# Outdoor security patrol robot

**Who needs it**
- Security firms that guard business parks and estates at night.
- It patrols paved paths by itself, shows the control room what it sees, and lets visitors talk to a guard.
- Volume: 60 a year.

**What it must do**
- Patrol for 4 hours on a charge, at an average draw of 150 W.
- Drive at 1.5 m/s on the level.
- Climb and hold on 15% ramps (8.5 degrees), wet or dry, and cross 35 mm steps.
- See over car bonnets: main cameras 1,050 mm above the ground within 20 s of an alarm.
- Aim these cameras 150 degrees to each side and 25 degrees up and down.
- Carry a warning light, a speaker and a screen.
- If power fails, nothing may roll away or drop.

**What it must fit**
- Our charging shelters: 600 mm wide, 900 long, 1,100 high.
- Our docks: two sprung fingers on the centre line, 134 and 165 mm above the ground, 60 mm out from the dock's face. Tips are 10 mm wide and 6 high. They charge a 25.6 V battery at 12 A.
- Robots stop up to 35 mm off centre, and their height varies by 3 mm either way.
- Mass: 80 kg at most, since two people load it into a van.

**What it meets outdoors**
- Rain and dust: IP55.
- A foot on the middle of the bumper: 500 N in front, 800 N behind, with no lasting bend.

**Cost and making**
- €12,000 for parts and labour.
- Our shop does sheet metal and machining. No mould or die may cost more than €5,000, and two fitters do the assembly.
- One technician changes the battery on site in 15 minutes.

The designer's answer:

## What the ramps and shelters ask for

I plan for 70 kg, or 687 N. A ramp of 8.5 degrees pulls back with 687 × sin 8.5° = 102 N. On two 200 mm wheels that is 5.1 N·m each, and about 6 with rolling drag.

The shelter and the cameras conflict. The head needs about 130 mm above its lenses for its roof and warning light. With fixed cameras at 1,050 mm the robot would be 1,180 high, and the shelter takes 1,100. So the head has to rise.

## Two driven wheels and two castors

Four driven wheels would climb steps better. But the bought parts of a driven wheel (motor, brake, tyre) weigh 3.7 kg against 1.1 for a castor, and two more of them need a second servo driver. With the €12,000 in view I chose two hub motors in front and two 125 mm castors behind.

Each motor gives 12.5 N·m at 2 m/s without gearing. The battery lies over the drive axle for grip. I estimate the mass centre 140 mm behind that axle and 300 high, on a wheelbase of 423. Uphill at 8.5 degrees the drive wheels then carry 56% of the weight and need a friction of 0.27, which wet paving gives.

Each wheel has its own swing arm and damper; the driven wheels travel about 34 mm. The axle is C45 steel. Three times the static 230 N, 52 mm outside the arm, bends its 20 mm section, bored 9, with about 48 MPa. The thread relief at the arm's inner face is only 13.7 mm; its stress from bending and the nut's preload has yet to be worked out.

Spring-applied brakes of 12 N·m a wheel hold 24 N·m against the ramp's 10. A latching hand release lets a dead robot be pushed. On the level, braking by the motors is limited to 10 N·m a wheel, because 687 × 140 / 300 = 321 N, or 16 N·m a wheel, would lift the castors.

## A column that stows in tower and head

The lift has a stroke of 300 mm. A fixed 40 mm square aluminium mast stands in the tower and reaches up through the pan bearing. A 60 mm square tube slides on it on acetal pads, shimmed to 0.05 mm of play.

A belt lift would need a brake to hold the head. A Tr12 × 3 screw has a lead angle of about 5 degrees and holds by friction if that is above 0.09. Greased bronze gives about 0.1 to 0.15, so shaking might still let it creep. The motor gives 0.8 N·m × 2π / 0.003 m × 0.3 = 500 N, rated at 450. Head, carriage, collar and wipers need about 100 N. At 20 mm/s the full stroke takes 15 s.

Two pad sets, 162 mm apart, hold the lowered head while the robot drives. Between 140 and 210 mm of lift the upper set runs off the mast. The lower set alone, 70 mm long, then allows 0.1 / 70 × 285 = 0.4 mm at the lenses.

The neck is 296 mm long, so its lower edge would come out of the tower at full height. A collar follows it up for the last 90 mm and covers the gap.

## The lidar between four struts

On the head, the lidar would move with lift and pan and look level at about 1 m, over bollards. I put it on the deck, with its window near 390 mm, and carry the tower over it on four struts. Each strut with its 52 mm trim hides about 10 degrees. The two cable hoses run along the inner side of the rear struts, mostly in the same shadow.

The struts are stainless tube, 40 × 20 × 3. A sideways push at the top of the head tips the robot at about 120 N, or 90 with the head raised. For one strut I then reckon with 180 N × 79 mm + 30 N × 188 mm = 20 N·m, or 11 MPa.

## Pan and tilt without slip rings

A slip ring for power and Ethernet with an 80 mm bore is a costly special. The brief asks for 150 degrees each way, not endless turning. So the leads lie in a cassette as a band of 2.4 turns, which opens and closes as the head pans 170 degrees each way.

A geared stepper drives a 24-tooth pinion round a fixed 144-tooth ring. It gives 2 N·m. Turning a head of about 5 kg up to 60 degrees/s in 0.25 s takes about 0.4 N·m, plus seal drag. The four-point bearing is rated at 9.4 kN for a head of about 50 N.

Both main cameras sit on one shaft, tilted by a second stepper through a 3:1 belt. It gives 1 N·m for two nearly balanced 110 g cameras.

## One dry room above the main plate

Sealing the whole chassis would mean sealing four moving arms. Instead the 2.5 mm steel main plate is the floor of a dry room, with the deck as its roof on a foam gasket. What hangs below the plate is potted or sealed by itself: servo driver, converter, battery and brakes.

The power board stands on a smaller plate that closes an opening from below. It slides down four guides, 120 mm long, so its plugs and fuses can be reached through the rear door. The tower breathes through two fans on chevron louvres with filter mats.

## Bumpers sized for a foot

In front the robot tips at 687 × 140 / 195 = 493 N, so 500 N is all a foot can apply there. Behind it is 800 N. The bar is S355, 13 high and 6 thick, on stays 209 mm apart: 800 × 209 / 4 / 169 mm³ = 247 MPa, below the 355 MPa yield.

The rear bumper reaches 37 mm beyond the charging contacts. The dock's fingers stand out 60 and pass above it.

## Covers without expensive moulds

An injection mould for a deck of 511 × 717 mm costs far more than €5,000. Deck, skirt, tower and the light bar's lenses are vacuum formed on simple moulds, which asks for draft and generous radii. The flat-sided covers are aluminium sheet, 1.5 or 2 mm thick, cut and folded. Small shapes with undercuts, such as corner blocks, tower foot and head ends, are printed in PA12. The frame is laser-cut steel, folded and welded. Bearing seats, hubs and gears are machined.

## Power, leads and stopping

The battery holds 25.6 V × 30 Ah = 768 Wh, which is 5.1 hours at 150 W. Two conduits carry power and data up to the tower. Coiled cords cross the lift.

The stop button has two channels, and each opens one drive relay and one brake relay. The brakes have their own supply rail, so rolling motors can't hold them off.

## Building and servicing it

The fitters start from the welded frame and add electrics, deck, lidar, struts and wheels. The hub motors and the tower plate with its lift are built on the bench and put on whole; the head follows in stages. Power board, battery and covers come last.

For a new battery, four panel screws and two strap screws come out. The 7.6 kg pack then slides forward off its plug.

## Check against the brief

- **Shelter:** met, 523 × 800 × 988 mm with the head down.
- **Mass:** met at the planned 70 kg; to be confirmed on the scales.
- **4 hours:** met at 150 W. The average draw is to be tested.
- **1.5 m/s:** met, 2 m/s on the level. From 5 degrees of slope it runs at 0.5 m/s.
- **Ramps:** met by calculation, straight up or down. It isn't meant to park across a slope, where only the front wheels resist sliding. But a power failure can stop it there, so that hold must be worked out and tested too.
- **35 mm steps:** missed from rest; with a run-up to be tested, and only square on. Dragging the castors up from rest takes about 460 N, and the tyres grip with about 320. The driven wheels fail even before that: at the step's edge they need a friction of 1.17, against 0.7. Four driven 200 mm wheels would cure both, but haven't been costed against the €12,000. So a question to the buyer: may rubber wedges of 15% lie at such steps? If not, it needs the four driven wheels.
- **Camera height:** met, 1,158 mm in 15 s.
- **Aiming:** met, 170 degrees each way and 30 up and down.
- **Light, speaker, screen:** met; a microphone and a 4G router let visitors talk to the guard.
- **Power failure:** met for rolling on a ramp taken straight, 24 N·m against 10. Not yet shown for the head: the greased lift screw must be shaken under load, and if it creeps, the lift motor needs a brake.
- **Dock:** met. The contacts allow 41 mm sideways and 4 mm up or down.
- **Foot on the bumper:** met by calculation, 247 MPa at the worst section.
- **IP55 and the 15-minute battery change:** to be tested.
- **€12,000 and €5,000 a tool:** not costed. Castors, the cable cassette and formed covers serve them, but both sums need quotes before release.

Three weak spots remain. The struts hide about 40 degrees of the lidar's view in all, and the hoses' upper bends a little more; which of these gaps the cameras cover has to be worked out. The touch edges are only 7 mm thick and stop the robot at docking speed only. So it never reverses faster than that; forward at patrol speed the lidar and rangers must do it. A safety-rated outdoor scanner in front, clear of the struts, must trip both stop channels before contact; its price counts toward the €12,000. A forward push of about 97 N at the top of the lowered head lifts the castors, and 75 N does when it is raised. Against this and the sideways push, the driven wheels must stand further apart under the shell (the castors already need all its width to swing), where the front corner blocks, bumper hangers and frame ribs have to make room for them, and ballast must sit low at the rear, within the 80 kg. How much has to be worked out and push-tested; ramps and steps will then ask for more grip.

## Easily toppled, and blind to people at speed

The model that follows still has the narrow stance, no ballast and no safety scanner. All three hold up its release; the steps wait for the buyer's answer.

design.py (build123d, millimetres) builds the pieces and their assembly, and ends with product, the parts list, where each made piece names the folder of its shop programs. Part 1 of 5:

FILE: design.py
"""Outdoor security patrol robot: two hub servos, two sprung castors, and a head that lifts and pans, with cameras that tilt. +y is forward."""

import math
from contextlib import contextmanager
from functools import cache

from build123d import *


LENGTH, WIDTH, HEIGHT = 800, 523, 988
X, Y, Z = Vector(1, 0, 0), Vector(0, 1, 0), Vector(0, 0, 1)
PITCH = {3: 0.5, 4: 0.7, 5: 0.8, 6: 1, 8: 1.25, 10: 1.5}
CLEAR = {3: 3.4, 4: 4.5, 5: 5.5, 6: 6.6, 8: 9, 10: 10.3}
CLINCH_HOLE = {3: 4.2, 4: 5.4, 5: 6.4}
EDGE_BREAK, FIXING_HOLES = 0.3, (2.9, 30)  # on large sheets and hub rims that a hand meets; holes between these sizes take fixings, and stay square

# Chassis covers
SKIN = 2
SHELL_X, SHELL_Y, NOSE_X, NOSE_Y, SHELL_R = 258, 310, 92, 363, 8
SHELL_Z0, SHELL_Z1, ARCH_Z, ARCH_Y = 100, 280, 308, 245
PANEL_X, PANEL_LAP, REAR_PANEL_TOP = 89, 71, 271
PANEL_SCREWS = [(x, z) for x in (-78, 78) for z in (116, 264)]  # those in front are painted white
SHELL_STUD_X, SHELL_STUDS, SHELL_LUG = 236, (-170, 0, 170), (30, 25)
LAMP_GLUE, LAMP_T = 0.2, 3  # sealant between the shell and a corner lamp's lens
LAMP_Z0, LAMP_Z1, LAMP_NOSE, LAMP_SIDE, LAMP_SLANT = 225, 248, 104, 72, 16
BUMPER_Z, BUMPER_H, BUMPER_T, EDGE_T, BUMPER_END, BUMPER_CORNER = 86, 13, 6, 7, 268, 332
BLOCK_X, BLOCK_Y, BLOCK_Z, BLOCK_SCREW_Z = 222, 284, 118, 110
STAY_H, STAY_Y, STAY_BOLTS, STAY_PACKING = 16, 306, (316, 346), 1.6
HANGER, HANGER_FLATS = (237, 295), 13
CONTACT_L, CONTACT_H, CONTACT_Z, CONTACT_SCREW = 92, 14, (134, 165), 30
CONTACT_STUDS = [(x, z) for x in (-52, 52) for z in (122, 177)]
CONTACT_SCREWS, CONTACT_SLEEVE_D, CONTACT_SLEEVE_HOLE = [(x, z) for x in (-CONTACT_SCREW, CONTACT_SCREW) for z in CONTACT_Z], 6, 6.1  # brass sleeves take the terminal screws' load
DOCK_EYES, CHARGE_SOCKET = [(-42, 224), (42, 224)], (-42, 244)
DECK_T, DECK_Z0, DECK_STEP, DECK_RAMP = 3, 260, 5, (480, 618, 215)
DOME = [(278, 340, 548, 130), (312, 316, 456, 122), (335, 250, 330, 100), (346, 180, 210, 70), (350, 132, 140, 40)]  # z, width, length, corner
DOME_Z = DOME[-1][0]
SCOOP, SCOOP_R = ((40, -155, 352), (150, -249, 339)), (12, 52)  # axis and radii of the cone that hollows each rear shoulder of the dome
SQUEEZED = 0.8  # what is left of 1 mm of rubber under its screws
FORMED_PLAY = 0.15  # on the outside of a vacuum-formed wall, for its paint and its uneven thickness
KNOBS, KNOB_Z = [(x, y) for x in (-201, 201) for y in (-167, 167)], 299.5
HOSE_FOOT, HOSE_HEAD, HOSE_D = (187, -228, SHELL_Z1), (69, -117), 21
MAIN_SWITCH = (61, -330)
LIDAR_D, LIDAR_H, LIDAR_BASE, LIDAR_BASE_T, LIDAR_SCREW = 103, 81, 108, 10, 44
LIDAR_SEAL, LIDAR_SEAL_DEPTH = (20, 2), 1.6  # O-ring round its lead

# Frame
PLATE, MAIN_Z = 2.5, 254
MAIN_TOP = MAIN_Z + PLATE
TUB_X, TUB_Y, TUB_Z, TUB_LIP, WALL_Y, CHEEK_X = 100, 72, 77, 26, 90, 210
PAN_T, PAN_SCREWS = 3, [(x, y) for x in (-56, 0, 56) for y in (-TUB_Y - 15, TUB_Y + 15)]
BATTERY, BATTERY_Z = (136, 256, 136), 102  # it lies over the drive axle, and slides out forward above the bumper
BATTERY_PLUG, PLUG_D, PLUG_L, BATTERY_PLAY, PAD_GAP = (40, 180), 28, 14, 0.5, 2  # PAD_GAP: what is left of 3 mm of foam
STRAP, STRAP_Y, STRAP_Z = (176, 40), TUB_Y + BATTERY[1] + PAD_GAP, BATTERY_Z + BATTERY[2] / 2
STRAP_SCREWS = [(-79, STRAP_Z), (79, STRAP_Z)]
RAIL, RAIL_WALL, RAIL_L = 20, 3, STRAP_Y - PLATE - TUB_Y
LEAD_WAY, DRAIN_D = (83, 150), 7
BRIDGE_X, BRIDGE_SCREWS = 62, [(x, y) for x in (-76, 76) for y in (-40, 40)]
TRAY_Y, TRAY, TRAY_OPENING = -182, (188, 162), (174, 134)  # the power board comes down on its plate, to be reached through the rear door
TRAY_Z = MAIN_Z - PAD_GAP - PAN_T
TRAY_STUDS, TRAY_GUIDES = ([(x, TRAY_Y + y) for x in row for y in (-74, 74)] for row in ((-82, 0, 82), (-64, 64)))
TRAY_GUIDE_L, POWER_Z = 120, TRAY_Z + 12
POWER_BOARD, HEAD_BOARD, LAMP_BOARD = (168, 130), (56, 140), (216, 56)
POWER_PLUGS = {"battery": (46, 54), "battery bus": (25, 59), "drives": (-26, 54), "servo bus": (12, 59), "left brake": (-66, 59), "right brake": (67, 59), "converter": (-78, 36), "lift": (-78, 10),
               "front": (78, 30), "computer": (78, 8), "tower": (78, -10), "head": (78, -34), "switch": (66, -59), "rear": (36, -59), "dock": (-28, -54), "socket": (-56, -56), "tower bus": (-78, -14)}
POWER_FUSES = {"main": (49, 42), "charge": (-61, -30)}
HEAD_PLUGS = {"pan motor": (-22, -48), "pan reader": (-22, -30), "cord": (-22, -6), "limits": (-22, 18), "tilt motor": (-22, 44),
              "probe": (22, -50), "stop": (22, -35), "switch": (22, -22), "light bar": (22, 2), "flood": (22, 22), "tilt reader": (22, 44)}
DRIVER_AT, DRIVER_SCREWS = (0, -22), [(x, y) for x in (-71, 71) for y in (-30, 30)]
DRIVER_PLUG_X, DRIVER_PLUG_Y, DRIVER_H = 48, 36, 43
CONVERTER_AT, CONVERTER_SCREWS = (-155, 120), [(0, -44), (0, 44)]
RESISTOR, RESISTOR_Z, RESISTOR_SCREWS = (165, 40, 20), 108, [(-76, 0), (76, 0)]
SEALED_LEADS = {"Battery": {5: [(-3.6, 0), (3.6, 0)], 3: [(0, -4.5)]}, "Rear": {3: [(-4, 3), (0, 3), (4, 3), (-5.6, -1), (5.6, -1)], 3.5: [(-2, -1), (2, -1)], 2.5: [(-2.1, -4.5), (2.1, -4.5)]}, "Front": {3: [(-4, -3), (0, -3), (4, -3)]}}
GROMMETS = {"Battery": (40, 42), "Rear": (0, -290), "Front": (122, 318)}
GLANDS = {-1: (-120, 185), 0: (0, 44), 1: (120, 185)}

# Wheels and suspension
TYRE_D, TYRE_W, RIM_D, TRACK, AXLE_Y = 200, 54, 170, 360, 195
PIVOT_Y, PIVOT_Z, PIVOT_D, TUBE_D, BUSH_D = 55, 105, 16, 25, 18
ARM_X, ARM_T, AXLE_FLATS, BRAKE_PCD = 128, 8, 17, 70
LEVER, LUG_T, EYE_GAP, EYE_DROP = 75, 3, 14, 22
RIB_Y, RIB_H, LUG_WEB = 80, 30, 12
DAMPER_L, BUMP, DROOP, DAMPER_X = 110, 11, 4.5, {1: 183, -1: 135}
SPRING_WIRE, SPRING_D, SPRING_COILS, SPRING_L, SPRING_FREE, SPRING_SEAT = 5, 35, 5, 62, 68.5, 24
EYE_Z = MAIN_Z - EYE_DROP
EYE_Y = PIVOT_Y - math.sqrt(DAMPER_L**2 - (EYE_Z - PIVOT_Z - LEVER) ** 2)
CASTOR_X, CASTOR_Y, CASTOR_D, CASTOR_W, CASTOR_H, CASTOR_TRAIL = 152, -190, 125, 37, 155, 38
CASTOR_BOLTS = [(x, y) for x in (-30, 30) for y in (-40, 40)]  # castor plate 100 x 85, holes 80 x 60
CASTOR_ARM_W, CASTOR_ARM_T = 98, 3
RIM_BORE, RIM_PCD, STATOR_D, STATOR_BORE, STATOR_Z, STATOR_L = 152, 161, 139, 92, 36, 28
READER_SCREWS = [(32, -7), (32, 7)]
CODE_BORE, BRAKE_T, RELEASE_AT, RELEASE_L, RELEASE_SWING = 54, 19, (58, 9.5), 62, 20

# Struts
STRUT_W, STRUT_T, STRUT_WALL, STRUT_LEAN, STRUT_PLATE = 40, 20, 3, 32, 8
FOOT_Z, KNEE_Z, CAP_OUT, PILLAR_D = 286, 356, 36, 18
STRUTS = [(166, 270, 63), (-166, 270, 117), (210, -251, -45), (-210, -251, -135)]  # post and the way it faces
TRIM_W, TRIM_SCREWS = 52, (40, 105)
TOWER_PLATE_Z, TOWER_PLATE_T, PLATE_INSET = 490, 6, 5.1
BASE_Z = TOWER_PLATE_Z + TOWER_PLATE_T
STRUT_RISE = TOWER_PLATE_Z - STRUT_PLATE - KNEE_Z
STRUT_RUN = STRUT_RISE * math.tan(math.radians(STRUT_LEAN))
STRUT_TOP_BOLTS = [(-STRUT_RUN - 32, y) for y in (-11, 11)]

# Tower
SKIRT_T, SKIRT_Y = 3, -2
SKIRT = [(491, 360, 446, 16), (523, 356, 442, 16), (554, 288, 394, 14)]  # z, width, length, corner
SKIRT_TOP, SKIRT_OPENING = SKIRT[-1][0], (226, 330)
TOWER = [(574, 290, 412, 6), (742, 204, 256, 14)]  # z, width, length, middle
TOWER_R, TOWER_WALL = 16, 2.6
(TOWER_Z0, TOWER_W, TOWER_L, TOWER_Y), TOWER_Z1 = TOWER[0], TOWER[1][0]
TOWER_SCREWS = [(x, TOWER_Y + y) for x in (-123, 123) for y in (-100, 100)]
FOOT_GASKET, FOAM_T, FOAM_GAP = (258, 358), 1.5, 1  # its opening; foam, and what its stops leave of it
WIPER_T, WIPER_FOOT, WIPER_LIP, WIPER_RISE, WIPER_GRIP = 1.5, (3.5, 6.5), 0.8, 3.2, 0.3
TOWER_GAP = 3  # round the collar, for the lip of its wiper
COVER_SCREWS = [(-114, -76), (0, -76), (114, -76), (-96, 0), (96, 0), (-77, 76), (0, 76), (77, 76)]
SPEAKER_AT, SPEAKER_PITCH = (18, -26), 53
SCREEN, SCREEN_T, SCREEN_UP = (204, 154), 10, 19
SCREEN_PANEL, SCREEN_CAN = (174, 136), (156, 108)  # the 8 inch 4:3 module, and the can over its boards
RANGERS, RANGER_Z = (-13, 13), 506
FANS, FAN, FAN_T = [(-112, 60), (112, 60)], 60, 15
LOUVRE_HOLE, LOUVRE_BORE, SLAT_PITCH, SLAT_T, SLAT_H, FILTER_D, FILTER_T = 58, 54, 6, 1.6, 10, 56, 6
FAN_Z = TOWER_PLATE_Z + SLAT_H + FILTER_T
COMPUTER_AT, ROUTER_AT, LIFT_DRIVER_AT, AMPLIFIER_AT = (0, 140), (0, -140), (-100, -8), (100, -8)
COMPUTER_SCREWS, ROUTER_SCREWS, MODULE_SCREWS = [(-60, 0), (60, 0)], [(-40, 0), (40, 0)], [(0, -20), (0, 20)]
COUPLING_AT, UNIT_FOOT, DRAINS = (152, 0), 5, [(x, y) for x in (-78, 78) for y in (-20, 40)]

# Lift
STROKE, LEAD = 300, 3
NECK_W, NECK_L, NECK_R, NECK_T, NECK_Z0, NECK_Z1 = 136, 190, 18, 1.5, 504, 800
NECK_PLATE_T, NECK_SCREWS, NECK_BEAD, CATCH_Z = 6, (-50, 50), (6, 2), 523
COLLAR_GAP, COLLAR_RING_H, DRUM_D, DRUM_Z1 = 5, 8, 63, 914
LIFT_FOOT_Z, LIFT_FOOT_T, LIFT_BOLTS = 524, 10, [(x, y) for x in (-44, 44) for y in (-62, 30)]
MAST, MAST_Z0, MAST_Z1, MAST_PORT, MAST_CAP_T = 40, LIFT_FOOT_Z + LIFT_FOOT_T, 910, 14, 10
MAST_PORTS = [(x, y) for x in (-MAST_PORT, MAST_PORT) for y in (-MAST_PORT, MAST_PORT)]
LIFT_TUBE, LIFT_TUBE_WALL, LIFT_TUBE_Z, PAD_L, PAD_W, PAD_SCREW, DRIVE_PIN_Z = 60, 3, 536, 70, 30, 25, 573
SHIM_T, PAD_PLAY, PAD_LEVELS = 0.5, 0.05, (735, DRIVE_PIN_Z)
NUT_FACE, DRIVE_PIN_D, DRIVE_PIN_L, DRIVE_PIN_SCREWS = 14.2, 10, 22, [(0, -10), (0, 10)]
PAD_T = LIFT_TUBE / 2 - LIFT_TUBE_WALL - SHIM_T - MAST / 2 - PAD_PLAY
BELT_PITCH, BELT_W, LIFT_TEETH, LIFT_BELT, LIFT_MOTOR_PCD = 3, 9, 24, 66, 35  # HTD 3M
LIFT_MOTOR_Y = -(LIFT_BELT - LIFT_TEETH) * BELT_PITCH / 2
CORD_Y, CORD_X, CORD_TURNS, CORD_SLOT = 61, 6, 30, (28, 14)
CLAMP_T, CLAMP_SCREWS, CLAMP_Y, CLAMP_Z = 12, [(-19, 0), (19, 0)], 82, 778
HATCH_T, HATCH_SCREWS = 1.5, [(x, LIFT_MOTOR_Y / 2 + y) for x in (-20, 20) for y in (-60.5, 60.5)]

# Head
HEAD_X, HEAD_Y0, HEAD_Y1, HEAD_Z0, HEAD_Z1, HEAD_LEAN, HEAD_R = 159, -160, 186, 808, 926, 8, 26
HOOD_T, FLOOR_T, FACE_T, BACK_T = 1.5, 3, 16, 3
FLOOR_TOP = HEAD_Z0 + FLOOR_T
HOOD_Z0, HOOD_LIP = FLOOR_TOP + FOAM_GAP, 132
HOOD_SCREWS = [(x, y) for x in (-142, 142) for y in (-125, 10, 145)]
LENS_X, LENS_Z, WINDOW, FLOOD, FLOOD_Z = 90, 858, 58, 34, 878
FISHEYE_Y, REAR_Z, REAR_LENS, STOP_X, PROBE_X = -83, 865, 14.5, -72, 72
BAR_L, BAR_W, BAR_Y, BAR_Z, BAR_R, BAR_FOOT = 250, 78, 26, 944, 32, 88
BAR_WALL, BAR_DRAFT = 2, 3  # the lenses come off a raised mould
BAR_RIM = 1.5  # upright edge of the base, under the lenses
PAN_BORE, PAN_BEARING, PAN_BEARING_Z, PAN_PCD, HOUSING_D, HOUSING_PCD = 80, (100, 116, 8), 816, 90, 146, 134
MODULE, RING_TEETH, PINION_TEETH, GEAR_Z, GEAR_W, STOP_R = 1, 144, 24, 830, 8, 48
GEAR_SPIGOT, SCALE_BORE, SCALE_PILOT = 2.5, 111, 1
DOWEL_HOLE, DOWEL_SLOT = 4.02, (6, 4.2)  # in the head's floor, for the housing's ISO 8734 4 m6 pins
PAN_MOTOR_Y, PAN_PLATE_Z, GEARBOX_PCD = -MODULE * (RING_TEETH + PINION_TEETH) / 2, 851, 28
PAN_POSTS, POST_D, POST_SPIGOT = [(-60, -58), (60, -58), (0, -116)], 12, 7
SPOOL_HUB, SPOOL_Z0, SPOOL_Z1, SPOOL_T, SPOOL_SCREW_Z = 81, 840.5, 862, 2, 846
CAGE_BORE, CAGE_WALL, CAGE_Z1, CAGE_POSTS, CAGE_EXIT = 122, 2, 921, [(-60, 58), (60, 58)], (60, -52, 897)
PAN_LEADS = {"lower limit": (2, 110, 1.2), "network": (5, 100, 4.7), "cord": (6, 80, 10.2), "upper limit": (2, 70, 14.2)}  # diameter, angle on the drum, height in their band
COIL_R, COIL_PITCH = 45, 13.6
TILT_Y, TILT_BRACKET_X, TILT_BRACKET_T, TILT_TEETH, TILT_BELT, TILT_FEET = 152, 40, 10, (16, 48), 69, (92, 158)
CAMERA_REACH, TILT_STOP_R, TILT_STOP_ANGLE = 24, 14, 32
HEAD_BOARD_AT, SWITCH_AT = (103, 20), (-104, 10)
LEAD_CLIPS, CLIP_DROP = {"left": (-108, -50, 0), "rear": (0, -118, 90), "right": (114, -70, 0), "front": (20, 134, 0)}, 7.5  # place and turn, under the roof


def facing(at, way, x=None):
    """A place whose z points the given way."""
    return Plane(at, x_dir=x, z_dir=way).location


def circle_of(diameter, count, start=0):
    return [(diameter / 2 * math.cos(a := math.radians(start + 360 * k / count)), diameter / 2 * math.sin(a)) for k in range(count)]


def about(at, points):
    return [(at[0] + x, at[1] + y) for x, y in points]


def corners(size, margin):
    return [(i * (size[0] / 2 - margin), j * (size[1] / 2 - margin)) for i in (-1, 1) for j in (-1, 1)]


def inset(points, by, closed=False):
    """The polyline moved to its left."""
    p = [Vector(q) for q in points]
    normals = [Z.cross(b - a).normalized() for a, b in zip(p, p[1:] + p[:closed])]
    pairs = zip([normals[-1 if closed else 0], *normals], [*normals, normals[-1]])
    return [tuple(q + (m + n) * by / (1 + m.dot(n)))[:2] for q, (m, n) in zip(p, pairs)]


def bent(points, t, *radii):
    """Section of a bent sheet that lies left of the points; inside radii, one for all bends or one each."""
    inner = inset(points, t)
    with BuildSketch() as section:
        Polygon(*points, *inner[::-1], align=None)
        for k in range(1, len(points) - 1):
            a, b, c = (Vector(p) for p in points[k - 1 : k + 2])
            left, r = (b - a).cross(c - b).Z > 0, radii[(k - 1) % len(radii)]
            fillet(section.vertices().sort_by_distance(b)[0], r + t * left)
            fillet(section.vertices().sort_by_distance(Vector(inner[k]))[0], r + t * (not left))
    return section.sketch


def outline(points, r=0):
    with BuildSketch() as shape:
        Polygon(*points, align=None)
        if r:
            fillet(shape.vertices(), r)
    return shape.sketch


def oblong(w, l, r, x=0, y=0, z=0):
    with BuildSketch(Plane((x, y, z))) as shape:
        RectangleRounded(w, l, r)
    return shape.sketch


def link(a, ra, b, rb):
    """Two circles and the tangents between them."""
    way = Vector(b) - Vector(a)
    turn = math.degrees(math.acos((ra - rb) / way.length))
    m, n = (way.normalized().rotate(Axis.Z, t) for t in (-turn, turn))
    with BuildSketch() as shape:
        Polygon(Vector(a) + m * ra, Vector(b) + m * rb, Vector(b) + n * rb, Vector(a) + n * ra, align=None)
        for at, r in ((a, ra), (b, rb)):
            with Locations(at):
                Circle(r)
    return shape.sketch


def half_section(*steps):
    """Half section about z from (diameter, z) corners."""
    return Plane.XZ * outline([(d / 2, z) for d, z in steps])


def turned(*steps):
    with BuildPart() as piece:
        revolve(half_section(*steps), Axis.Z)
    return piece.part


def ring(bore, outer, z0, z1):
    return turned((bore, z0), (outer, z0), (outer, z1), (bore, z1))


def block(w, l, z0, z1, x=0, y=0, mode=Mode.ADD):
    with Locations((x, y, (z0 + z1) / 2)):
        Box(w, l, z1 - z0, mode=mode)


def pegs(d, points, z0, z1, plane=Plane.XY, mode=Mode.ADD):
    with Locations(*[plane.location * Pos(x, y, (z0 + z1) / 2) for x, y in points]):
        Cylinder(d / 2, z1 - z0, mode=mode)


def holes(d, points, z0=-1000, z1=1000, plane=Plane.XY):
    pegs(d, points, z0, z1, plane, Mode.SUBTRACT)


def tapped(d, points, depth, plane):
    """Blind threads in the face on that plane, drilled three pitches deeper."""
    holes(d, points, -depth, 0, plane)
    holes(d - PITCH[d], points, -depth - 3 * PITCH[d], 0, plane)


def countersunk(d, points, plane):
    """For ISO 10642 heads, flush with the face on that plane."""
    with Locations(*[plane.location * Pos(p) for p in points]):
        CounterSinkHole(CLEAR[d] / 2, 1.12 * d, counter_sink_angle=90)


def break_edges(sheet, thickness, size):
    """Both edges of every cut but the holes for fixings; size 0 leaves the piece as it comes from laser and brake."""
    across = lambda edge: abs(edge.length - thickness) < 0.01
    fixing = lambda edge: edge.is_closed and FIXING_HOLES[0] < 2 * edge.radius < FIXING_HOLES[1]
    cuts = sheet.faces().filter_by(lambda face: any(map(across, face.edges())))
    if size:
        chamfer([edge for edge in cuts.edges() if not (across(edge) or fixing(edge))], size)


def mirrored(shape):
    with BuildPart() as piece:
        add(mirror(shape, Plane.YZ, mode=Mode.PRIVATE))
    return piece.part


def under(z):
    """The plane of a face that looks down."""
    return Plane((0, 0, z), X, -Z)


SIDE = Plane.YZ  # sketches in y and z
REAR = Plane.XZ  # sketches in x and z; its normal points to the rear


# ---- Chassis covers

SHELL_PATH = [(NOSE_X, -NOSE_Y), (SHELL_X, -SHELL_Y), (SHELL_X, SHELL_Y), (NOSE_X, NOSE_Y)]
SHELL_PLAN = SHELL_PATH + [(-x, -y) for x, y in SHELL_PATH]
FACET_WAY = (Vector(SHELL_PATH[3]) - Vector(SHELL_PATH[2])).normalized()
FACET = Plane((SHELL_X, SHELL_Y, 0), FACET_WAY, FACET_WAY.cross(Z))  # front right facet: x from the corner inward, y up
BLOCK_SCREW = FACET.location * Pos(24, BLOCK_SCREW_Z)
BLOCK_SIDE_SCREW = facing((SHELL_X, BLOCK_Y + 9, BLOCK_SCREW_Z), X)


def arch(lower=0):
    """Side view of the deck: flat ends, arched between the struts."""
    end, top = NOSE_Y + 20, SHELL_Z1 - lower
    with BuildSketch(SIDE) as side:
        with BuildLine():
            Polyline((-ARCH_Y, top), (-end, top), (-end, 0), (end, 0), (end, top), (ARCH_Y, top))
            ThreePointArc((ARCH_Y, top), (0, ARCH_Z - lower), (-ARCH_Y, top))
        make_face()
        fillet([v for v in side.vertices() if abs(abs(v.X) - ARCH_Y) < 0.1], 150)
    return side.sketch


@cache
def lamp_window(grow, ends):
    """The slanted slot round the front right corner."""
    z0, z1 = LAMP_Z0 - grow, LAMP_Z1 + grow
    with BuildPart() as window:
        extrude(FACET * outline([(0, z0), (LAMP_NOSE + ends, z0), (LAMP_NOSE - LAMP_SLANT + ends, z1), (0, z1)]), 12, both=True)
        back = SHELL_Y - LAMP_SIDE - ends
        extrude(SIDE.offset(SHELL_X) * outline([(back + LAMP_SLANT, z0), (SHELL_Y, z0), (SHELL_Y, z1), (back, z1)]), 12, both=True)
    return window.part


def make_side_shell(edge=EDGE_BREAK):
    """Its ends frame the two doors, and meet those of the other shell above them."""
    with BuildPart() as shell:
        extrude(Plane.XY.offset(SHELL_Z0) * bent([(0.2, -NOSE_Y), *SHELL_PATH, (0.2, NOSE_Y)], SKIN, SHELL_R), ARCH_Z - SHELL_Z0 + 5)
        extrude(arch(), WIDTH, both=True, mode=Mode.INTERSECT)
        extrude(REAR * oblong(2 * PANEL_LAP, 2 * MAIN_Z, 4), LENGTH, both=True, mode=Mode.SUBTRACT)
        extrude(REAR * oblong(2 * STRAP_SCREWS[1][0] + 10, 12, 4, y=STRAP_Z), LENGTH, both=True, mode=Mode.SUBTRACT)  # for the key of the battery strap
        for end in (1, -1):
            add(lamp_window(0, 0) if end > 0 else lamp_window(0, 0).mirror(Plane.XZ), mode=Mode.SUBTRACT)
            for place in (BLOCK_SCREW, BLOCK_SIDE_SCREW):
                holes(CLINCH_HOLE[4], [(0, 0)], -5, 5, Plane(corner_place(place, 1, end)))
        holes(CLINCH_HOLE[4], PANEL_SCREWS[2:], plane=REAR)
        break_edges(shell, SKIN, edge)
    return shell.part


def make_shell_lug():
    """Welded inside the shell."""
    (w, h), x = SHELL_LUG, SHELL_X - SKIN
    with BuildPart() as lug:
        extrude(REAR * bent([(x, MAIN_Z - h), (x, MAIN_Z), (SHELL_STUD_X - 10, MAIN_Z)], LUG_T, LUG_T), w / 2, both=True)
        with BuildSketch():
            with Locations((SHELL_STUD_X - 10, 0)):
                SlotCenterToCenter(22, CLEAR[5])
        extrude(amount=MAIN_Z, mode=Mode.SUBTRACT)
    return lug.part


def end_panel(top):
    return REAR.offset(NOSE_Y) * oblong(2 * PANEL_X, top - SHELL_Z0, 3, y=(SHELL_Z0 + top) / 2)


def make_front_panel():
    with BuildPart() as panel:
        extrude(end_panel(SHELL_Z1), SKIN)
        holes(CLEAR[4], PANEL_SCREWS, plane=REAR)
    return panel.part


def make_rear_panel():
    with BuildPart() as panel:
        extrude(end_panel(REAR_PANEL_TOP), SKIN)
        holes(CLEAR[4], PANEL_SCREWS, plane=REAR)
        holes(3, CONTACT_STUDS, plane=REAR)
        holes(12.2, [*DOCK_EYES, CHARGE_SOCKET], plane=REAR)
        for z in CONTACT_Z:
            extrude(REAR * oblong(CONTACT_L + 4, CONTACT_H + 4, 4, y=z), 2 * NOSE_Y, mode=Mode.SUBTRACT)
    return panel.part


def make_contact_block():
    """Insulates the dock contacts from the panel."""
    middle = sum(CONTACT_Z) / 2
    with BuildPart() as piece:
        extrude(oblong(118, 70, 5, y=middle), -10)
        for z in CONTACT_Z:
            extrude(oblong(CONTACT_L + 0.4, CONTACT_H + 0.4, 3.2, y=z), -5, mode=Mode.SUBTRACT)
        holes(CLEAR[3], CONTACT_STUDS)
        holes(CONTACT_SLEEVE_HOLE, CONTACT_SCREWS)
    return piece.part


def make_charge_contact():
    with BuildPart() as contact:
        extrude(oblong(CONTACT_L, CONTACT_H, 3), 5)
        holes(4, [(-CONTACT_SCREW, 0), (CONTACT_SCREW, 0)])
    return contact.part


def shell_band(outer, inner):
    """A band that follows the front right corner, between two depths under the shell's face."""
    return bent(inset(SHELL_PATH[1:], outer), inner - outer, SHELL_R + SKIN - inner)


@cache
def make_corner_lamp():
    """Bonded behind the slot, which it overlaps all round."""
    with BuildPart() as lens:
        extrude(shell_band(SKIN + LAMP_GLUE, SKIN + LAMP_GLUE + LAMP_T), SHELL_Z1)
        add(lamp_window(4, 4), mode=Mode.INTERSECT)
    return lens.part


def make_corner_lamp_mirrored():
    return mirrored(make_corner_lamp())


BUMPER_HALF = [(WIDTH / 2, BUMPER_END), (WIDTH / 2, BUMPER_CORNER), (NOSE_X + 4, LENGTH / 2 - EDGE_T)]
BUMPER_PATH = BUMPER_HALF + [(-x, y) for x, y in BUMPER_HALF[::-1]]
BUMPER_SCREWS = (BLOCK_Y + 8, BLOCK_Y + 24)
BUMPER_WAY = (Vector(BUMPER_HALF[2]) - Vector(BUMPER_HALF[1])).normalized()
EDGE_LEAD = Plane(Vector(*BUMPER_HALF[1], BUMPER_Z + BUMPER_H / 2) + BUMPER_WAY * 26, BUMPER_WAY, BUMPER_WAY.cross(Z))  # where the touch edge's lead passes the bar
EDGE_CLIP = FACET.location * Pos(34, 146, -SKIN) * Rot(180, 0, 0)  # ties that lead to the shell, clear of the wheel


def make_bumper_bar(edge=EDGE_BREAK):
    with BuildPart() as bar:
        extrude(Plane.XY.offset(BUMPER_Z) * bent(BUMPER_PATH, BUMPER_T, 10), BUMPER_H)
        for side in (-1, 1):
            for y in BUMPER_SCREWS:
                with Locations(facing((side * WIDTH / 2, y, BUMPER_Z + BUMPER_H / 2), X * side)):
                    CounterSinkHole(CLEAR[3] / 2, 1.12 * 3, 10, 90)
        holes(4, [(0, 0)], -10, 5, EDGE_LEAD)
        break_edges(bar, BUMPER_T, edge)
    return bar.part


STAY_X, STAY_Z = TUB_X + STAY_PACKING + BUMPER_T / 2, BUMPER_Z + BUMPER_H - STAY_H / 2
HANGERS = corners((2 * HANGER[0], 2 * HANGER[1]), 0)


def make_bumper_stay():
    """Flat bar along z, mitred to the back of the bumper bar and welded to it."""
    back = EDGE_LEAD.offset(-BUMPER_T)
    with BuildPart() as stay:
        block(BUMPER_T, STAY_H, 0, LENGTH / 2 - STAY_Y)
        split(bisect_by=Plane((back.origin.X - STAY_X, 0, back.origin.Y - STAY_Y), z_dir=(back.z_dir.X, 0, back.z_dir.Y)), keep=Keep.BOTTOM)
        holes(6, [(0, y - STAY_Y) for y in STAY_BOLTS], plane=SIDE)
    return stay.part


def bumper_plan(by):
    """What lies behind the right half of the front bumper's face, by so much."""
    return outline(inset([(WIDTH / 2, 0), *BUMPER_HALF[1:], (NOSE_X, 0)], by, True), 10 + BUMPER_T - by)


def make_bumper_gusset():
    """Welded under a corner of the bumper bar and screwed to a hanger."""
    with BuildPart() as gusset:
        extrude(bumper_plan(BUMPER_T / 2), BUMPER_T / 2, both=True)
        block(100, 100, -BUMPER_T, BUMPER_T, BLOCK_X + 50, BLOCK_Y + 50, Mode.INTERSECT)
        holes(CLEAR[6], [HANGER])
    return gusset.part


def make_bumper_hanger():
    """Hangs a corner of the bumper from the main plate."""
    length = MAIN_Z - BUMPER_Z
    with BuildPart() as hanger:
        hexagon(HANGER_FLATS, 0, length)
        for end in (under(0), Plane.XY.offset(length)):
            tapped(6, [(0, 0)], 16, end)
    return hanger.part


def make_touch_edge():
    x, y, _ = Vector(BUMPER_HALF[1]) + BUMPER_WAY * 10
    with BuildPart() as edge:
        extrude(Plane.XY.offset(BUMPER_Z + 1) * bent(inset([(x, y), *BUMPER_PATH[2:4], (-x, y)], -EDGE_T), EDGE_T, 10 + BUMPER_T), BUMPER_H - 2)
    return edge.part


@cache
def make_bumper_block():
    """Wraps the shell's corner and ties it to the end of the bumper bar."""
    with BuildPart() as piece:
        extrude(Plane.XY.offset(BUMPER_Z) * bumper_plan(BUMPER_T), SHELL_Z0 - BUMPER_Z)
        extrude(Plane.XY.offset(SHELL_Z0) * bent(inset(SHELL_PATH[1:], SHELL_X - WIDTH / 2), WIDTH / 2 - SHELL_X, SHELL_R + SKIN), BLOCK_Z - SHELL_Z0)
        extrude(FACET * outline([(8, SHELL_Z0), (60, SHELL_Z0), (60, BLOCK_Z), (8, BLOCK_Z)]), 12)
        block(100, 100, 0, BLOCK_Z, BLOCK_X + 50, BLOCK_Y + 50, Mode.INTERSECT)
        holes(CLEAR[4], [(0, 0)], -1, 20, Plane(BLOCK_SCREW))
        holes(8.5, [(0, 0)], 6, 20, Plane(BLOCK_SCREW))
        holes(4, [(0, 0)], -60, 0, EDGE_LEAD)
        holes(4, [(y, BUMPER_Z + BUMPER_H / 2) for y in BUMPER_SCREWS], WIDTH / 2 - BUMPER_T - 8, WIDTH, SIDE)
        with Locations(BLOCK_SIDE_SCREW * Pos(0, 0, WIDTH / 2 - SHELL_X)):
            CounterSinkHole(CLEAR[4] / 2, 1.12 * 4, 5, 90)
        extrude(oblong(HANGER_FLATS + 3, 40, 4, HANGER[0], HANGER[1] - 12), SHELL_Z0, mode=Mode.SUBTRACT)  # passes the hanger
    return piece.part


def make_bumper_block_mirrored():
    return mirrored(make_bumper_block())


STRIP_SECTION = [(-3.5, -5), (2.5, -5), (2.5, 3), (0, 3), (0, 0), (-SKIN, 0), (-SKIN, 6), (-3.5, 6)]


def make_side_strip():
    """Rubber edge trim on the shell's lower edge."""
    with BuildPart() as strip:
        extrude(outline(STRIP_SECTION), BUMPER_END - 1, both=True)
    return strip.part


def deck_plan(by, z):
    plan = [(x, math.copysign(min(abs(y), NOSE_Y - 2), y)) for x, y in SHELL_PLAN]
    return Plane.XY.offset(z) * outline(inset(plan, by, True), max(14 - by, 2))


STRUT_PLACES = [Pos(x, y) * Rot(0, 0, turn) for x, y, turn in STRUTS]
PILLARS = [tuple((place * Pos(out, 0)).position)[:2] for place in STRUT_PLACES for out in (0, CAP_OUT)]
HOSE_FEET = [(-HOSE_FOOT[0], HOSE_FOOT[1]), HOSE_FOOT[:2]]
LIDAR_SCREWS = corners((2 * LIDAR_SCREW, 2 * LIDAR_SCREW), 0)


@cache
def deck_body(wall):
    """The deck as a solid; with a wall, the room under it."""
    gap, rise = SKIN + 0.5 + wall, 54
    with BuildPart() as deck:
        loft([deck_plan(gap, DECK_Z0), deck_plan(gap + 3, DECK_Z0 + rise)])
        extrude(arch(wall), WIDTH, both=True, mode=Mode.INTERSECT)
        fillet([e for e in deck.edges() if min(v.Z for v in e.vertices()) > DECK_Z0 + 1 and abs(e.position_at(0).X + e.position_at(1).X) + abs(e.center().Y) / NOSE_Y > 0.9], 6.5 - wall)
        w, l, r = (size - k * 2.05 * wall for size, k in zip(DECK_RAMP, (2, 2, 1)))
        ramp = loft([oblong(w, l, r, z=SHELL_Z1 - 5), oblong(w - 154, l - 154, r - 77, z=SHELL_Z1 + 40)], mode=Mode.PRIVATE)
        add(ramp & extrude(arch(wall - DECK_STEP), WIDTH, both=True, mode=Mode.PRIVATE))
        seat, grow = SHELL_Z1 - wall, 0.4 * wall
        for (x, y, _), hose in zip(STRUTS[2:], HOSE_FEET[::-1]):  # a level seat for each rear strut and its hose
            loft([Plane.XY.offset(seat + by) * link((x, y), 27 + grow + by, hose, 19 + grow + by) for by in (0, 18)], mode=Mode.SUBTRACT)
        loft([oblong(w - wall, l - wall, r - wall / 2, z=z - wall) for z, w, l, r in DOME])
        for side in (-1, 1):
            start, end = (Vector(side * x, y, z) for x, y, z in SCOOP)
            with Locations(facing((start + end) / 2, end - start)):
                Cone(SCOOP_R[0] + wall, SCOOP_R[1] + wall, (end - start).length, mode=Mode.SUBTRACT)
        with Locations(*[(x, y, KNOB_Z - wall - 7) for x, y in KNOBS]):
            Cone(36 - 0.35 * wall, 14 - 0.35 * wall, 14)
        with Locations(*[(x, y, KNOB_Z - wall + 4) for x, y in KNOBS]):  # level seats for the knobs
            Cone(15 + grow, 29 + grow, 8, mode=Mode.SUBTRACT)
    return deck.part


DECK_HOLES = {PILLAR_D + 1: PILLARS, 7: KNOBS, 25.3: HOSE_FEET, 19.2: [MAIN_SWITCH], 6: LIDAR_SCREWS, 26: [(0, 0)]}


def make_deck():
    with BuildPart() as deck:
        add(deck_body(0))
        add(deck_body(DECK_T), mode=Mode.SUBTRACT)
        for d, points in DECK_HOLES.items():
            holes(d, points)
    return deck.part


def make_deck_gasket():
    """Closed-cell foam."""
    with BuildPart() as gasket:
        extrude(deck_plan(SKIN + 0.5, MAIN_TOP), 5)
        extrude(deck_plan(SKIN + 10.5, MAIN_TOP), 5, mode=Mode.SUBTRACT)
    return gasket.part


def make_deck_knob():
    with BuildPart() as knob:
        revolve(half_section((0, -16), (6, -16), (6, 0), (24, 0), (24, 5), (20, 7), (0, 7)), Axis.Z)
        holes(3, circle_of(25.5, 12))
    return knob.part


LIDAR_FIXING = [(-38, 0), (38, 0)]


def make_lidar_base():
    with BuildPart() as base:
        extrude(oblong(LIDAR_BASE, LIDAR_BASE, 8), LIDAR_BASE_T)
        holes(CLEAR[5], LIDAR_SCREWS)
        holes(16, [(0, 0)])
        holes(LIDAR_SEAL[0] + 2 * LIDAR_SEAL[1], [(0, 0)], LIDAR_BASE_T - LIDAR_SEAL_DEPTH, LIDAR_BASE_T)
        countersunk(5, LIDAR_FIXING, under(0))
    return base.part


def make_lidar_gasket():
    with BuildPart() as gasket:
        extrude(oblong(LIDAR_BASE, LIDAR_BASE, 8), 1)
        holes(CLEAR[5], LIDAR_SCREWS)
        holes(26, [(0, 0)])
    return gasket.part


def make_lidar():
    with BuildPart() as lidar:
        revolve(half_section((0, 0), (LIDAR_D, 0), (LIDAR_D, 8), (LIDAR_D - 2, 8), (LIDAR_D - 4, 48), (0, 48)), Axis.Z)
        holes(5, LIDAR_FIXING, 0, 9)
    return lidar.part


def make_lidar_cap():
    return turned((0, 48), (LIDAR_D, 48), (LIDAR_D, LIDAR_H - 4), (LIDAR_D - 8, LIDAR_H), (0, LIDAR_H))


# ---- Frame

SHELL_SCREWS = [(side * SHELL_STUD_X, y) for side in (-1, 1) for y in SHELL_STUDS]
UNIT_STUDS = about(DRIVER_AT, DRIVER_SCREWS) + about(CONVERTER_AT, [(y, x) for x, y in CONVERTER_SCREWS])


def make_main_plate():
    with BuildPart() as plate:
        extrude(deck_plan(SKIN + 0.5, MAIN_Z), PLATE)
        holes(CLEAR[8], PILLARS)
        holes(6, KNOBS + HANGERS)  # flush clinch studs, which leave no way for water
        holes(5, BRIDGE_SCREWS + SHELL_SCREWS)
        holes(4, TRAY_STUDS + TRAY_GUIDES + UNIT_STUDS)
        holes(20, GROMMETS.values())
        holes(16.2, GLANDS.values())
        extrude(oblong(*TRAY_OPENING, 3, y=TRAY_Y), HEIGHT, mode=Mode.SUBTRACT)
    return plate.part


PIVOTS = [(-PIVOT_Y, PIVOT_Z), (PIVOT_Y, PIVOT_Z)]


def make_side_wall(edge=EDGE_BREAK):
    """Each end reaches down to a stay of the bumper."""
    rib, tip, foot, top = MAIN_Z - 65, STAY_BOLTS[1] + 9, STAY_Z - 10, BUMPER_Z + BUMPER_H
    half = [(WALL_Y, TUB_Z), (WALL_Y, rib), (290, MAIN_Z - 38), (STAY_Y - 6, foot), (tip, foot), (tip, top), (336, top + 30), (336, MAIN_Z)]
    with BuildPart() as wall:
        extrude(outline([*half, *[(-y, z) for y, z in half[::-1]]]), PLATE / 2, both=True)
        holes(CLEAR[10], PIVOTS)
        holes(CLEAR[6], [(end * y, STAY_Z) for end in (-1, 1) for y in STAY_BOLTS])
        break_edges(wall, PLATE, edge)
    return wall.part


def tub_plan():
    half = [(TUB_X, TUB_Y + 6), (TUB_X - 30, TUB_Y + TUB_LIP), (30 - TUB_X, TUB_Y + TUB_LIP), (-TUB_X, TUB_Y + 6)]
    return half + [(-x, -y) for x, y in half]


def make_end_wall():
    with BuildPart() as wall:
        extrude(SIDE * bent([(TUB_Y - PLATE, MAIN_Z), (TUB_Y - PLATE, TUB_Z), (TUB_Y + TUB_LIP, TUB_Z)], PLATE, PLATE), TUB_X - PLATE, both=True)
        extrude(outline(tub_plan()), MAIN_Z, mode=Mode.INTERSECT)
        holes(CLINCH_HOLE[5], [p for p in PAN_SCREWS if p[1] > 0])
        holes(25.3, [BATTERY_PLUG], plane=REAR)
        holes(4, about((0, RESISTOR_Z), RESISTOR_SCREWS), plane=REAR)
        for side in (-1, 1):  # the hub motors' leads and their plugs pass here
            extrude(REAR * oblong(16, 36, 6, side * LEAD_WAY[0], LEAD_WAY[1]), -LENGTH, mode=Mode.SUBTRACT)
    return wall.part


def make_cheek(edge=EDGE_BREAK):
    """Its front rib runs on to the bumper's hanger; behind, a strut's foot stiffens that corner."""
    with BuildPart() as cheek:
        foot, nose = [(-PIVOT_Y - 20, PIVOT_Z - 16), (PIVOT_Y + 20, PIVOT_Z - 16)], HANGER[1] + 7
        extrude(outline([*foot, (90, MAIN_Z - 40), (nose, MAIN_Z - 20), (nose, MAIN_Z), (-236, MAIN_Z), (-236, MAIN_Z - 20), (-90, MAIN_Z - 32)]), PLATE / 2, both=True)
        fillet(cheek.edges().filter_by(Axis.Z).filter_by_position(Axis.Y, 0, MAIN_Z - 30), 12)
        holes(CLEAR[10], PIVOTS)
        holes(20, [(end * y, z) for end in (-1, 1) for y, z in ((PIVOT_Y, PIVOT_Z + LEVER), (EYE_Y, EYE_Z))])  # for the damper screws and their key
        holes(56, [(0, PIVOT_Z + 55)])
        break_edges(cheek, PLATE, edge)
    return cheek.part


def make_damper_lug():
    """A web under the main plate from rib to rib, with the damper's eye at z = EYE_Z."""
    end, web = RIB_Y - PLATE / 2, MAIN_Z - LUG_WEB
    with BuildPart() as lug:
        with BuildSketch():
            Polygon((-end, web), (EYE_Y - 22, web), (EYE_Y - 12, EYE_Z), (EYE_Y + 12, EYE_Z), (EYE_Y + 22, web), (end, web), (end, MAIN_Z), (-end, MAIN_Z), align=None)
            with Locations((EYE_Y, EYE_Z)):
                Circle(12)
                Circle(8.3 / 2, mode=Mode.SUBTRACT)
        extrude(amount=LUG_T / 2, both=True)
    return lug.part


def make_damper_rib():
    """Takes the ends of the damper lugs to the side wall and the cheek."""
    with BuildPart() as rib:
        block(CHEEK_X - TUB_X, RIB_H, -PLATE / 2, PLATE / 2)
    return rib.part


def make_belly_pan():
    with BuildPart() as pan:
        extrude(Plane.XY.offset(TUB_Z - PAN_T) * outline(tub_plan(), 4), PAN_T)
        holes(CLEAR[5], PAN_SCREWS)
        holes(DRAIN_D, corners((2 * TUB_X, 2 * TUB_Y), 20))
    return pan.part


def make_battery_rail():
    with BuildPart() as rail:
        extrude(outline([(0, 0), (RAIL, 0), (RAIL, RAIL_WALL), (RAIL_WALL, RAIL_WALL), (RAIL_WALL, RAIL), (0, RAIL)]), RAIL_L / 2, both=True)
    return rail.part


def make_battery_frame():
    """Carries the front ends of the rails; its front face is z = 0."""
    w, _, h = BATTERY
    with BuildPart() as frame:
        block(2 * (TUB_X - PLATE), MAIN_Z - BUMPER_Z, -PLATE, 0, y=(MAIN_Z + BUMPER_Z) / 2)
        extrude(oblong(w + 2 * BATTERY_PLAY, h + 2 * BATTERY_PLAY, 2, y=STRAP_Z), -PLATE, mode=Mode.SUBTRACT)
        holes(CLINCH_HOLE[5], STRAP_SCREWS)
    return frame.part


def make_battery_strap():
    with BuildPart() as strap:
        extrude(oblong(*STRAP, 5, y=STRAP_Z), PAN_T)
        holes(CLEAR[5], STRAP_SCREWS)
    return strap.part


def make_battery_pad():
    with BuildPart() as pad:
        extrude(oblong(BATTERY[0] - 16, STRAP[1], 3, y=STRAP_Z), -3)
    return pad.part


def make_battery():
    w, l, h = BATTERY
    with BuildPart() as battery:
        block(w, l, BATTERY_Z, BATTERY_Z + h, y=TUB_Y + l / 2)
        fillet(battery.edges(), 4)
        with Locations(facing((BATTERY_PLUG[0], TUB_Y, BATTERY_PLUG[1]), -Y)):
            CounterSinkHole(PLUG_D / 2 + 0.5, PLUG_D / 2 + 2, PLUG_L + 0.5, 90)  # sealed socket for both poles and the bus
        extrude(REAR.offset(-TUB_Y - l) * oblong(80, 22, 8, y=BATTERY_Z + h - 25), 15, mode=Mode.SUBTRACT)  # grip
    return battery.part


def make_battery_plug():
    """The battery slides onto it; its shoulder seats on z = 0, and its insert floats by 1 mm."""
    return turned((0, -18), (25, -18), (25, 0), (PLUG_D, 0), (PLUG_D, PLUG_L - 2), (PLUG_D - 4, PLUG_L), (0, PLUG_L))


def make_drain_valve():
    """A rubber duckbill that lets water out and none in; its flange is bonded under a plate, at z = 0."""
    return turned((4, 1.5), (DRAIN_D - 0.1, 1.5), (DRAIN_D - 0.1, 0), (12, 0), (12, -1), (6, -1), (1, -8), (0, -8), (0, -6.5), (4, -1))


def make_lidar_bridge():
    top, x = DOME_Z - DECK_T, BRIDGE_X - SKIN
    with BuildPart() as bridge:
        extrude(REAR * bent([(-x - 28, MAIN_TOP), (-x, MAIN_TOP), (-x, top - SKIN), (x, top - SKIN), (x, MAIN_TOP), (x + 28, MAIN_TOP)], SKIN, SKIN), 54, both=True)
        holes(CLEAR[5], BRIDGE_SCREWS)
        holes(CLINCH_HOLE[5], LIDAR_SCREWS)
        holes(20, [(0, 0)])
    return bridge.part


POWER_SCREWS = corners(POWER_BOARD, 5) + [(0, -POWER_BOARD[1] / 2 + 5), (0, POWER_BOARD[1] / 2 - 5)]


def make_electronics_plate():
    with BuildPart() as plate:
        extrude(oblong(*TRAY, 5, y=TRAY_Y, z=TRAY_Z), PAN_T)
        holes(5, TRAY_STUDS)
        holes(9, TRAY_GUIDES)
        holes(DRAIN_D, [(0, TRAY_Y)])
        holes(CLINCH_HOLE[3], about((0, TRAY_Y), POWER_SCREWS))
    return plate.part


def make_tray_gasket():
    """Closed-cell foam; spacers in its holes leave two thirds of it."""
    with BuildPart() as gasket:
        extrude(oblong(*TRAY, 5, y=TRAY_Y, z=TRAY_Z + PAN_T), 3)
        extrude(oblong(*TRAY_OPENING, 3, y=TRAY_Y), HEIGHT, mode=Mode.SUBTRACT)
        holes(8, TRAY_STUDS)
        holes(8.5, TRAY_GUIDES)
    return gasket.part


def make_tray_guide():
    with BuildPart() as guide:
        hexagon(7, 0, TRAY_GUIDE_L)
        for end in (under(0), Plane.XY.offset(TRAY_GUIDE_L)):
            tapped(4, [(0, 0)], 12, end)
    return guide.part


def make_board_standoff():
    """Its hexagon head, 4.8 across, sinks flush into the sheet and locks it there; drawn without it"""
    return turned((0, 0), (CLINCH_HOLE[3], 0), (CLINCH_HOLE[3], 12), (3, 12), (3, 7), (0, 7))


def board(size, screws):
    with BuildPart() as piece:
        extrude(oblong(*size, 3), 1.6)
        holes(3.2, screws)
    return piece.part

def make_power_board():
    with BuildPart() as piece:
        add(board(POWER_BOARD, POWER_SCREWS))
        holes(2.4, POWER_FUSES.values())  # the fuse holders' pegs
    return piece.part


def finned_box(w, l, h, fins):
    """A closed electronics case with cooling ribs along y."""
    with BuildPart() as case:
        block(w, l, 0, h)
        with Locations((0, 0, h)), GridLocations(w / (fins + 1), 1, fins, 1):
            Box(w / (fins + 1) / 2, l, 8, mode=Mode.SUBTRACT)
    return case.part


def make_servo_driver():
    with BuildPart() as driver:
        add(finned_box(128, 92, 33, 11))
        block(152, 92, 0, 3)
        for side in (-1, 1):
            block(28, 14, 25, DRIVER_H, side * DRIVER_PLUG_X, -DRIVER_PLUG_Y)  # motor and encoder plugs
        block(56, 14, 25, DRIVER_H, 0, -DRIVER_PLUG_Y)  # supply and CAN plugs
        holes(CLEAR[4], DRIVER_SCREWS)
    return driver.part


def make_braking_resistor():
    w, l, h = RESISTOR
    with BuildPart() as resistor:
        extrude(SIDE * oblong(l, h, 2, y=h / 2), w / 2 - 15, both=True)
        extrude(oblong(w, l - 10, 3), 2)
        holes(CLEAR[4], RESISTOR_SCREWS)
    return resistor.part


def make_converter():
    with BuildPart() as converter:
        add(finned_box(64, 74, 30, 7))
        block(30, 100, 0, 3)
        holes(CLEAR[4], CONVERTER_SCREWS)
    return converter.part


# ---- Suspension

PIVOT_L = CHEEK_X - TUB_X
TUBE_L = PIVOT_L - 2.4


def make_pivot_sleeve():
    end = PIVOT_L / 2
    return turned((10.2, -end), (PIVOT_D - 1, -end), (PIVOT_D - 0.04, 0.5 - end), (PIVOT_D - 0.04, end - 0.5), (PIVOT_D - 1, end), (10.2, end))


def make_pivot_tube():
    with BuildPart() as tube:
        Cylinder(TUBE_D / 2, TUBE_L)
        Hole(BUSH_D / 2)
    return tube.part


def make_pivot_bush():
    return turned((PIVOT_D, -11), (BUSH_D - 0.4, -11), (BUSH_D, -10.4), (BUSH_D, 0), (24, 0), (24, 1), (PIVOT_D, 1))


def make_damper_lever():
    with BuildPart() as lever:
        extrude(link((0, 0), 20, (0, LEVER), 12), LUG_T / 2, both=True)
        holes(TUBE_D + 0.2, [(0, 0)])
        holes(8.3, [(0, LEVER)])
    return lever.part


def make_drive_arm():
    axle = (AXLE_Y, TYRE_D / 2)
    with BuildPart() as arm:
        extrude(link(PIVOTS[1], 21, axle, 45), ARM_T / 2, both=True)
        holes(TUBE_D + 0.2, PIVOTS[1:])
        holes(CLEAR[5], about(axle, circle_of(BRAKE_PCD, 3)))
        with BuildSketch():
            with Locations(axle):
                Circle(10.1)
                Rectangle(AXLE_FLATS + 0.2, 30, mode=Mode.INTERSECT)
        extrude(amount=ARM_T, both=True, mode=Mode.SUBTRACT)
    return arm.part


def make_castor_arm():
    x, top, web_end, tail = CASTOR_ARM_W / 2, CASTOR_H + CASTOR_ARM_T, -PIVOT_Y - 36, CASTOR_Y - 54
    with BuildPart() as arm:
        extrude(REAR * bent([(x, 0), (x, top), (-x, top), (-x, 0)], CASTOR_ARM_T, CASTOR_ARM_T), 300)
        with BuildSketch(SIDE):
            Polygon((tail, top), (tail, top - 26), (CASTOR_Y + 60, top - 26), (-PIVOT_Y - 14, PIVOT_Z - 14), (-PIVOT_Y + 14, PIVOT_Z + 14), (web_end, top - 12), (web_end, top), align=None)
            with Locations(PIVOTS[0]):
                Circle(20)
                Circle(TUBE_D / 2 + 0.1, mode=Mode.SUBTRACT)
        extrude(amount=CASTOR_ARM_W, both=True, mode=Mode.INTERSECT)
        holes(CLEAR[8], about((0, CASTOR_Y), CASTOR_BOLTS))
    return arm.part


def damper_eye(z):
    pegs(15, [(0, z)], 0.2 - EYE_GAP / 2, EYE_GAP / 2 - 0.2, SIDE)
    holes(8.1, [(0, z)], plane=SIDE)


def make_damper_body():
    """Its eye is at the origin; the piston meets the upper end of the bore at full droop, the buffer the tube's end at full bump."""
    end = SPRING_SEAT + SPRING_L - 6 - BUMP
    with BuildPart() as body:
        revolve(half_section((0, 5), (10, 5), (10, 14), (22, 14), (22, 34), (20, 35), (20, end), (8.1, end), (8.1, 52 + DROOP), (16, 52 + DROOP), (16, 30), (0, 30)), Axis.Z)
        damper_eye(0)
    return body.part


def make_damper_rod():
    seat = SPRING_SEAT + SPRING_L
    with BuildPart() as rod:
        revolve(half_section((0, 44), (15.9, 44), (15.9, 52), (8, 52), (8, seat - 6), (18, seat - 6), (24, seat), (36, seat), (36, seat + 4), (10, seat + 6), (10, DAMPER_L - 5), (0, DAMPER_L - 5)), Axis.Z)
        damper_eye(DAMPER_L)
    return rod.part


def make_spring_collar():
    with BuildPart() as collar:
        revolve(half_section((22, SPRING_SEAT - 7), (36, SPRING_SEAT - 7), (36, SPRING_SEAT), (24.5, SPRING_SEAT), (24.5, SPRING_SEAT + 3), (22, SPRING_SEAT + 3)), Axis.Z)
        holes(4, circle_of(37, 6, 30))
        holes(3, [(0, SPRING_SEAT - 3.5)], 0, 20, SIDE)  # lock screw
    return collar.part


def make_spring():
    return ring(SPRING_D - 2 * SPRING_WIRE, SPRING_D, 0, SPRING_L)


def shoulder_screw(d, length, thread, thread_l, head, head_h):
    with BuildPart() as screw:
        revolve(half_section((0, -thread_l), (thread, -thread_l), (thread, 0), (d, 0), (d, length), (head, length), (head, length + head_h), (0, length + head_h)), Axis.Z)
        hexagon(d / 2, length + 0.4 * head_h, length + head_h, Mode.SUBTRACT)
    return screw.part


def make_damper_screw():
    return shoulder_screw(8, 20, 6, 11, 13, 5.5)


# ---- Castor, 125 mm: the plate's top is z = 0 and the wheel trails at -y

CASTOR_AXLE = Plane((0, -CASTOR_TRAIL, CASTOR_D / 2 - CASTOR_H), Y, X)


def make_castor_plate():
    with BuildPart() as plate:
        extrude(oblong(85, 100, 7.5), -3)
        holes(CLEAR[8], CASTOR_BOLTS)
        revolve(half_section((0, -3), (46, -3), (59, -8), (12, -8), (12, -17.2), (18, -17.2), (12, -20), (0, -20)), Axis.Z)  # upper race and king pin
    return plate.part


def make_castor_fork():
    with BuildPart() as fork:
        extrude(REAR * bent([(25, -CASTOR_H), (25, -14), (-25, -14), (-25, -CASTOR_H)], 3, 4.5), CASTOR_D, both=True)
        y, z = -CASTOR_TRAIL, CASTOR_AXLE.origin.Z
        with BuildSketch(SIDE):
            Polygon((-32, -14), (-32, -25), (y - 12.5, z + 3.5), (y + 10, z - 8), (32, -25), (32, -14), align=None)
            with Locations((y, z)):
                Circle(13)
        extrude(amount=CASTOR_D, both=True, mode=Mode.INTERSECT)
        revolve(half_section((0, -14), (64, -14), (59, -8.2), (0, -8.2)), Axis.Z)  # lower race
        holes(12.2, [(0, 0)], -18, 0)
        pegs(10, [(0, 0)], -33, 33, CASTOR_AXLE)
        for z0 in (-31.5, 25):
            hexagon(16, z0, z0 + 6.5, plane=CASTOR_AXLE)
    return fork.part


def make_castor_wheel():
    half = [(10.2, 21.8), (22, 21.8), (22, 7.5), (82, 7.5), (82, 16), (95, 16), (95, CASTOR_W / 2), (CASTOR_D, CASTOR_W / 2)]
    with BuildPart() as wheel:
        revolve(half_section(*half, *[(d, -z) for d, z in half[::-1]]), Axis.Z)
        fillet(wheel.edges().filter_by(GeomType.CIRCLE).group_by(SortBy.RADIUS)[-1], 6)
    return wheel.part


# ---- Hub servo: z runs outward from the arm's outer face

TYRE_Z = (TRACK - TYRE_W) / 2 - ARM_X
RIM_Z, WEB_Z, INNER_BEARING_Z, OUTER_BEARING_Z, SEAL_Z = TYRE_Z + 3, 46, 22, 62, 8
RIM_SCREWS = circle_of(RIM_PCD, 6)
KEY, KEY_L, KEY_Z = 5, 10, 53
AXLE_END, AXLE_BORE, AXLE_SLOT, AXLE_SLOT_Z, NOSE_D, NOSE_FLATS = -33, 9, (8, 11), 40, 50, 46
JOURNALS, END_FLOAT = (24.99, 14.99), 0.1  # g6: the turning outer rings are pressed in, and the standing inner rings slide on
BRAKE_SEAL_D, BRAKE_SEAL_ROOM, BRAKE_SEAL_Z = 58, 78, BRAKE_T + 7  # V-ring V-60A, 7 wide as fitted


def make_axle():
    z0, z1, (large, small) = INNER_BEARING_Z + 12, OUTER_BEARING_Z - END_FLOAT, JOURNALS
    with BuildPart() as axle:
        revolve(half_section((0, AXLE_END), (14, AXLE_END), (16, AXLE_END + 1), (16, -2 - ARM_T), (13.7, -2 - ARM_T), (13.7, 0.5 - ARM_T), (19, 0.5 - ARM_T), (20, 1 - ARM_T), (20, 0), (24, 0), (large, 1.5), (large, z0), (30, z0),
                             (30, WEB_Z), (22.03, WEB_Z), (22.03, z1 - 3), (21, z1 - 2), (19, z1 - 2), (19, z1), (small, z1), (small, z1 + 10.5), (14, z1 + 11), (0, z1 + 11)), Axis.Z)
        for side in (-1, 1):
            block(4, 30, -ARM_T, 0, side * (AXLE_FLATS / 2 + 2), mode=Mode.SUBTRACT)
        holes(AXLE_BORE, [(0, 0)], AXLE_END, AXLE_SLOT_Z + AXLE_SLOT[1] / 2)  # the leads run through the axle
        extrude(SIDE * oblong(*AXLE_SLOT, 2, y=AXLE_SLOT_Z), 20, mode=Mode.SUBTRACT)  # they leave it on a radius of 9; the edges are rounded through this window
        with BuildSketch(SIDE.offset(8)):
            with Locations((0, KEY_Z)):
                SlotOverall(KEY_L, KEY - 0.02, rotation=90)  # P9
        extrude(amount=5, mode=Mode.SUBTRACT)
    return axle.part


AXLE_LEAD_D, AXLE_LEADS = 3, [(x, y) for x in (-1.6, 1.6) for y in (-1.6, 1.6)]  # three phases; the last for Hall sensors and encoder


def make_axle_potting():
    with BuildPart() as potting:
        pegs(AXLE_BORE, [(0, 0)], AXLE_END, AXLE_END + 10)
        holes(AXLE_LEAD_D, AXLE_LEADS)
    return potting.part


def o_ring(bore, cord):
    with BuildPart() as seal:
        Torus((bore + cord) / 2, cord / 2)
    return seal.part


def v_ring(shaft, height, fitted):
    """Stretched over its shaft, with its back on z = 0; its lip is drawn 0.3 into the face that it wipes."""
    bore, outer, body = shaft - 1, shaft + 2 * height, 0.7 * fitted
    return turned((bore, 0), (outer - 2, 0), (outer - 2, body - 1), (shaft + 3, body - 0.5), (outer, fitted - 0.3), (outer - 1.5, fitted + 0.3), (bore, body))


def make_key():
    with BuildPart() as key:
        with BuildSketch(SIDE.offset(8)):
            with Locations((0, KEY_Z)):
                SlotOverall(KEY_L, KEY, rotation=90)
        extrude(amount=KEY)
    return key.part


def make_stator_carrier():
    d, z0, z1 = STATOR_BORE + 0.1, STATOR_Z, STATOR_Z + STATOR_L
    with BuildPart() as carrier:
        revolve(half_section((23, WEB_Z), (82, WEB_Z), (82, z0), (d - 1, z0), (d, z0 + 0.5), (d, z1), (96, z1), (96, z1 + 2), (82, z1 + 2), (82, OUTER_BEARING_Z - 2), (22, OUTER_BEARING_Z - 2), (22, WEB_Z + 0.5)), Axis.Z)
        block(5.3, KEY, z0, z1, 8 + 5.3 / 2, mode=Mode.SUBTRACT)
        holes(3, READER_SCREWS)
        holes(18, circle_of(58, 4, 72)[:3])
    return carrier.part
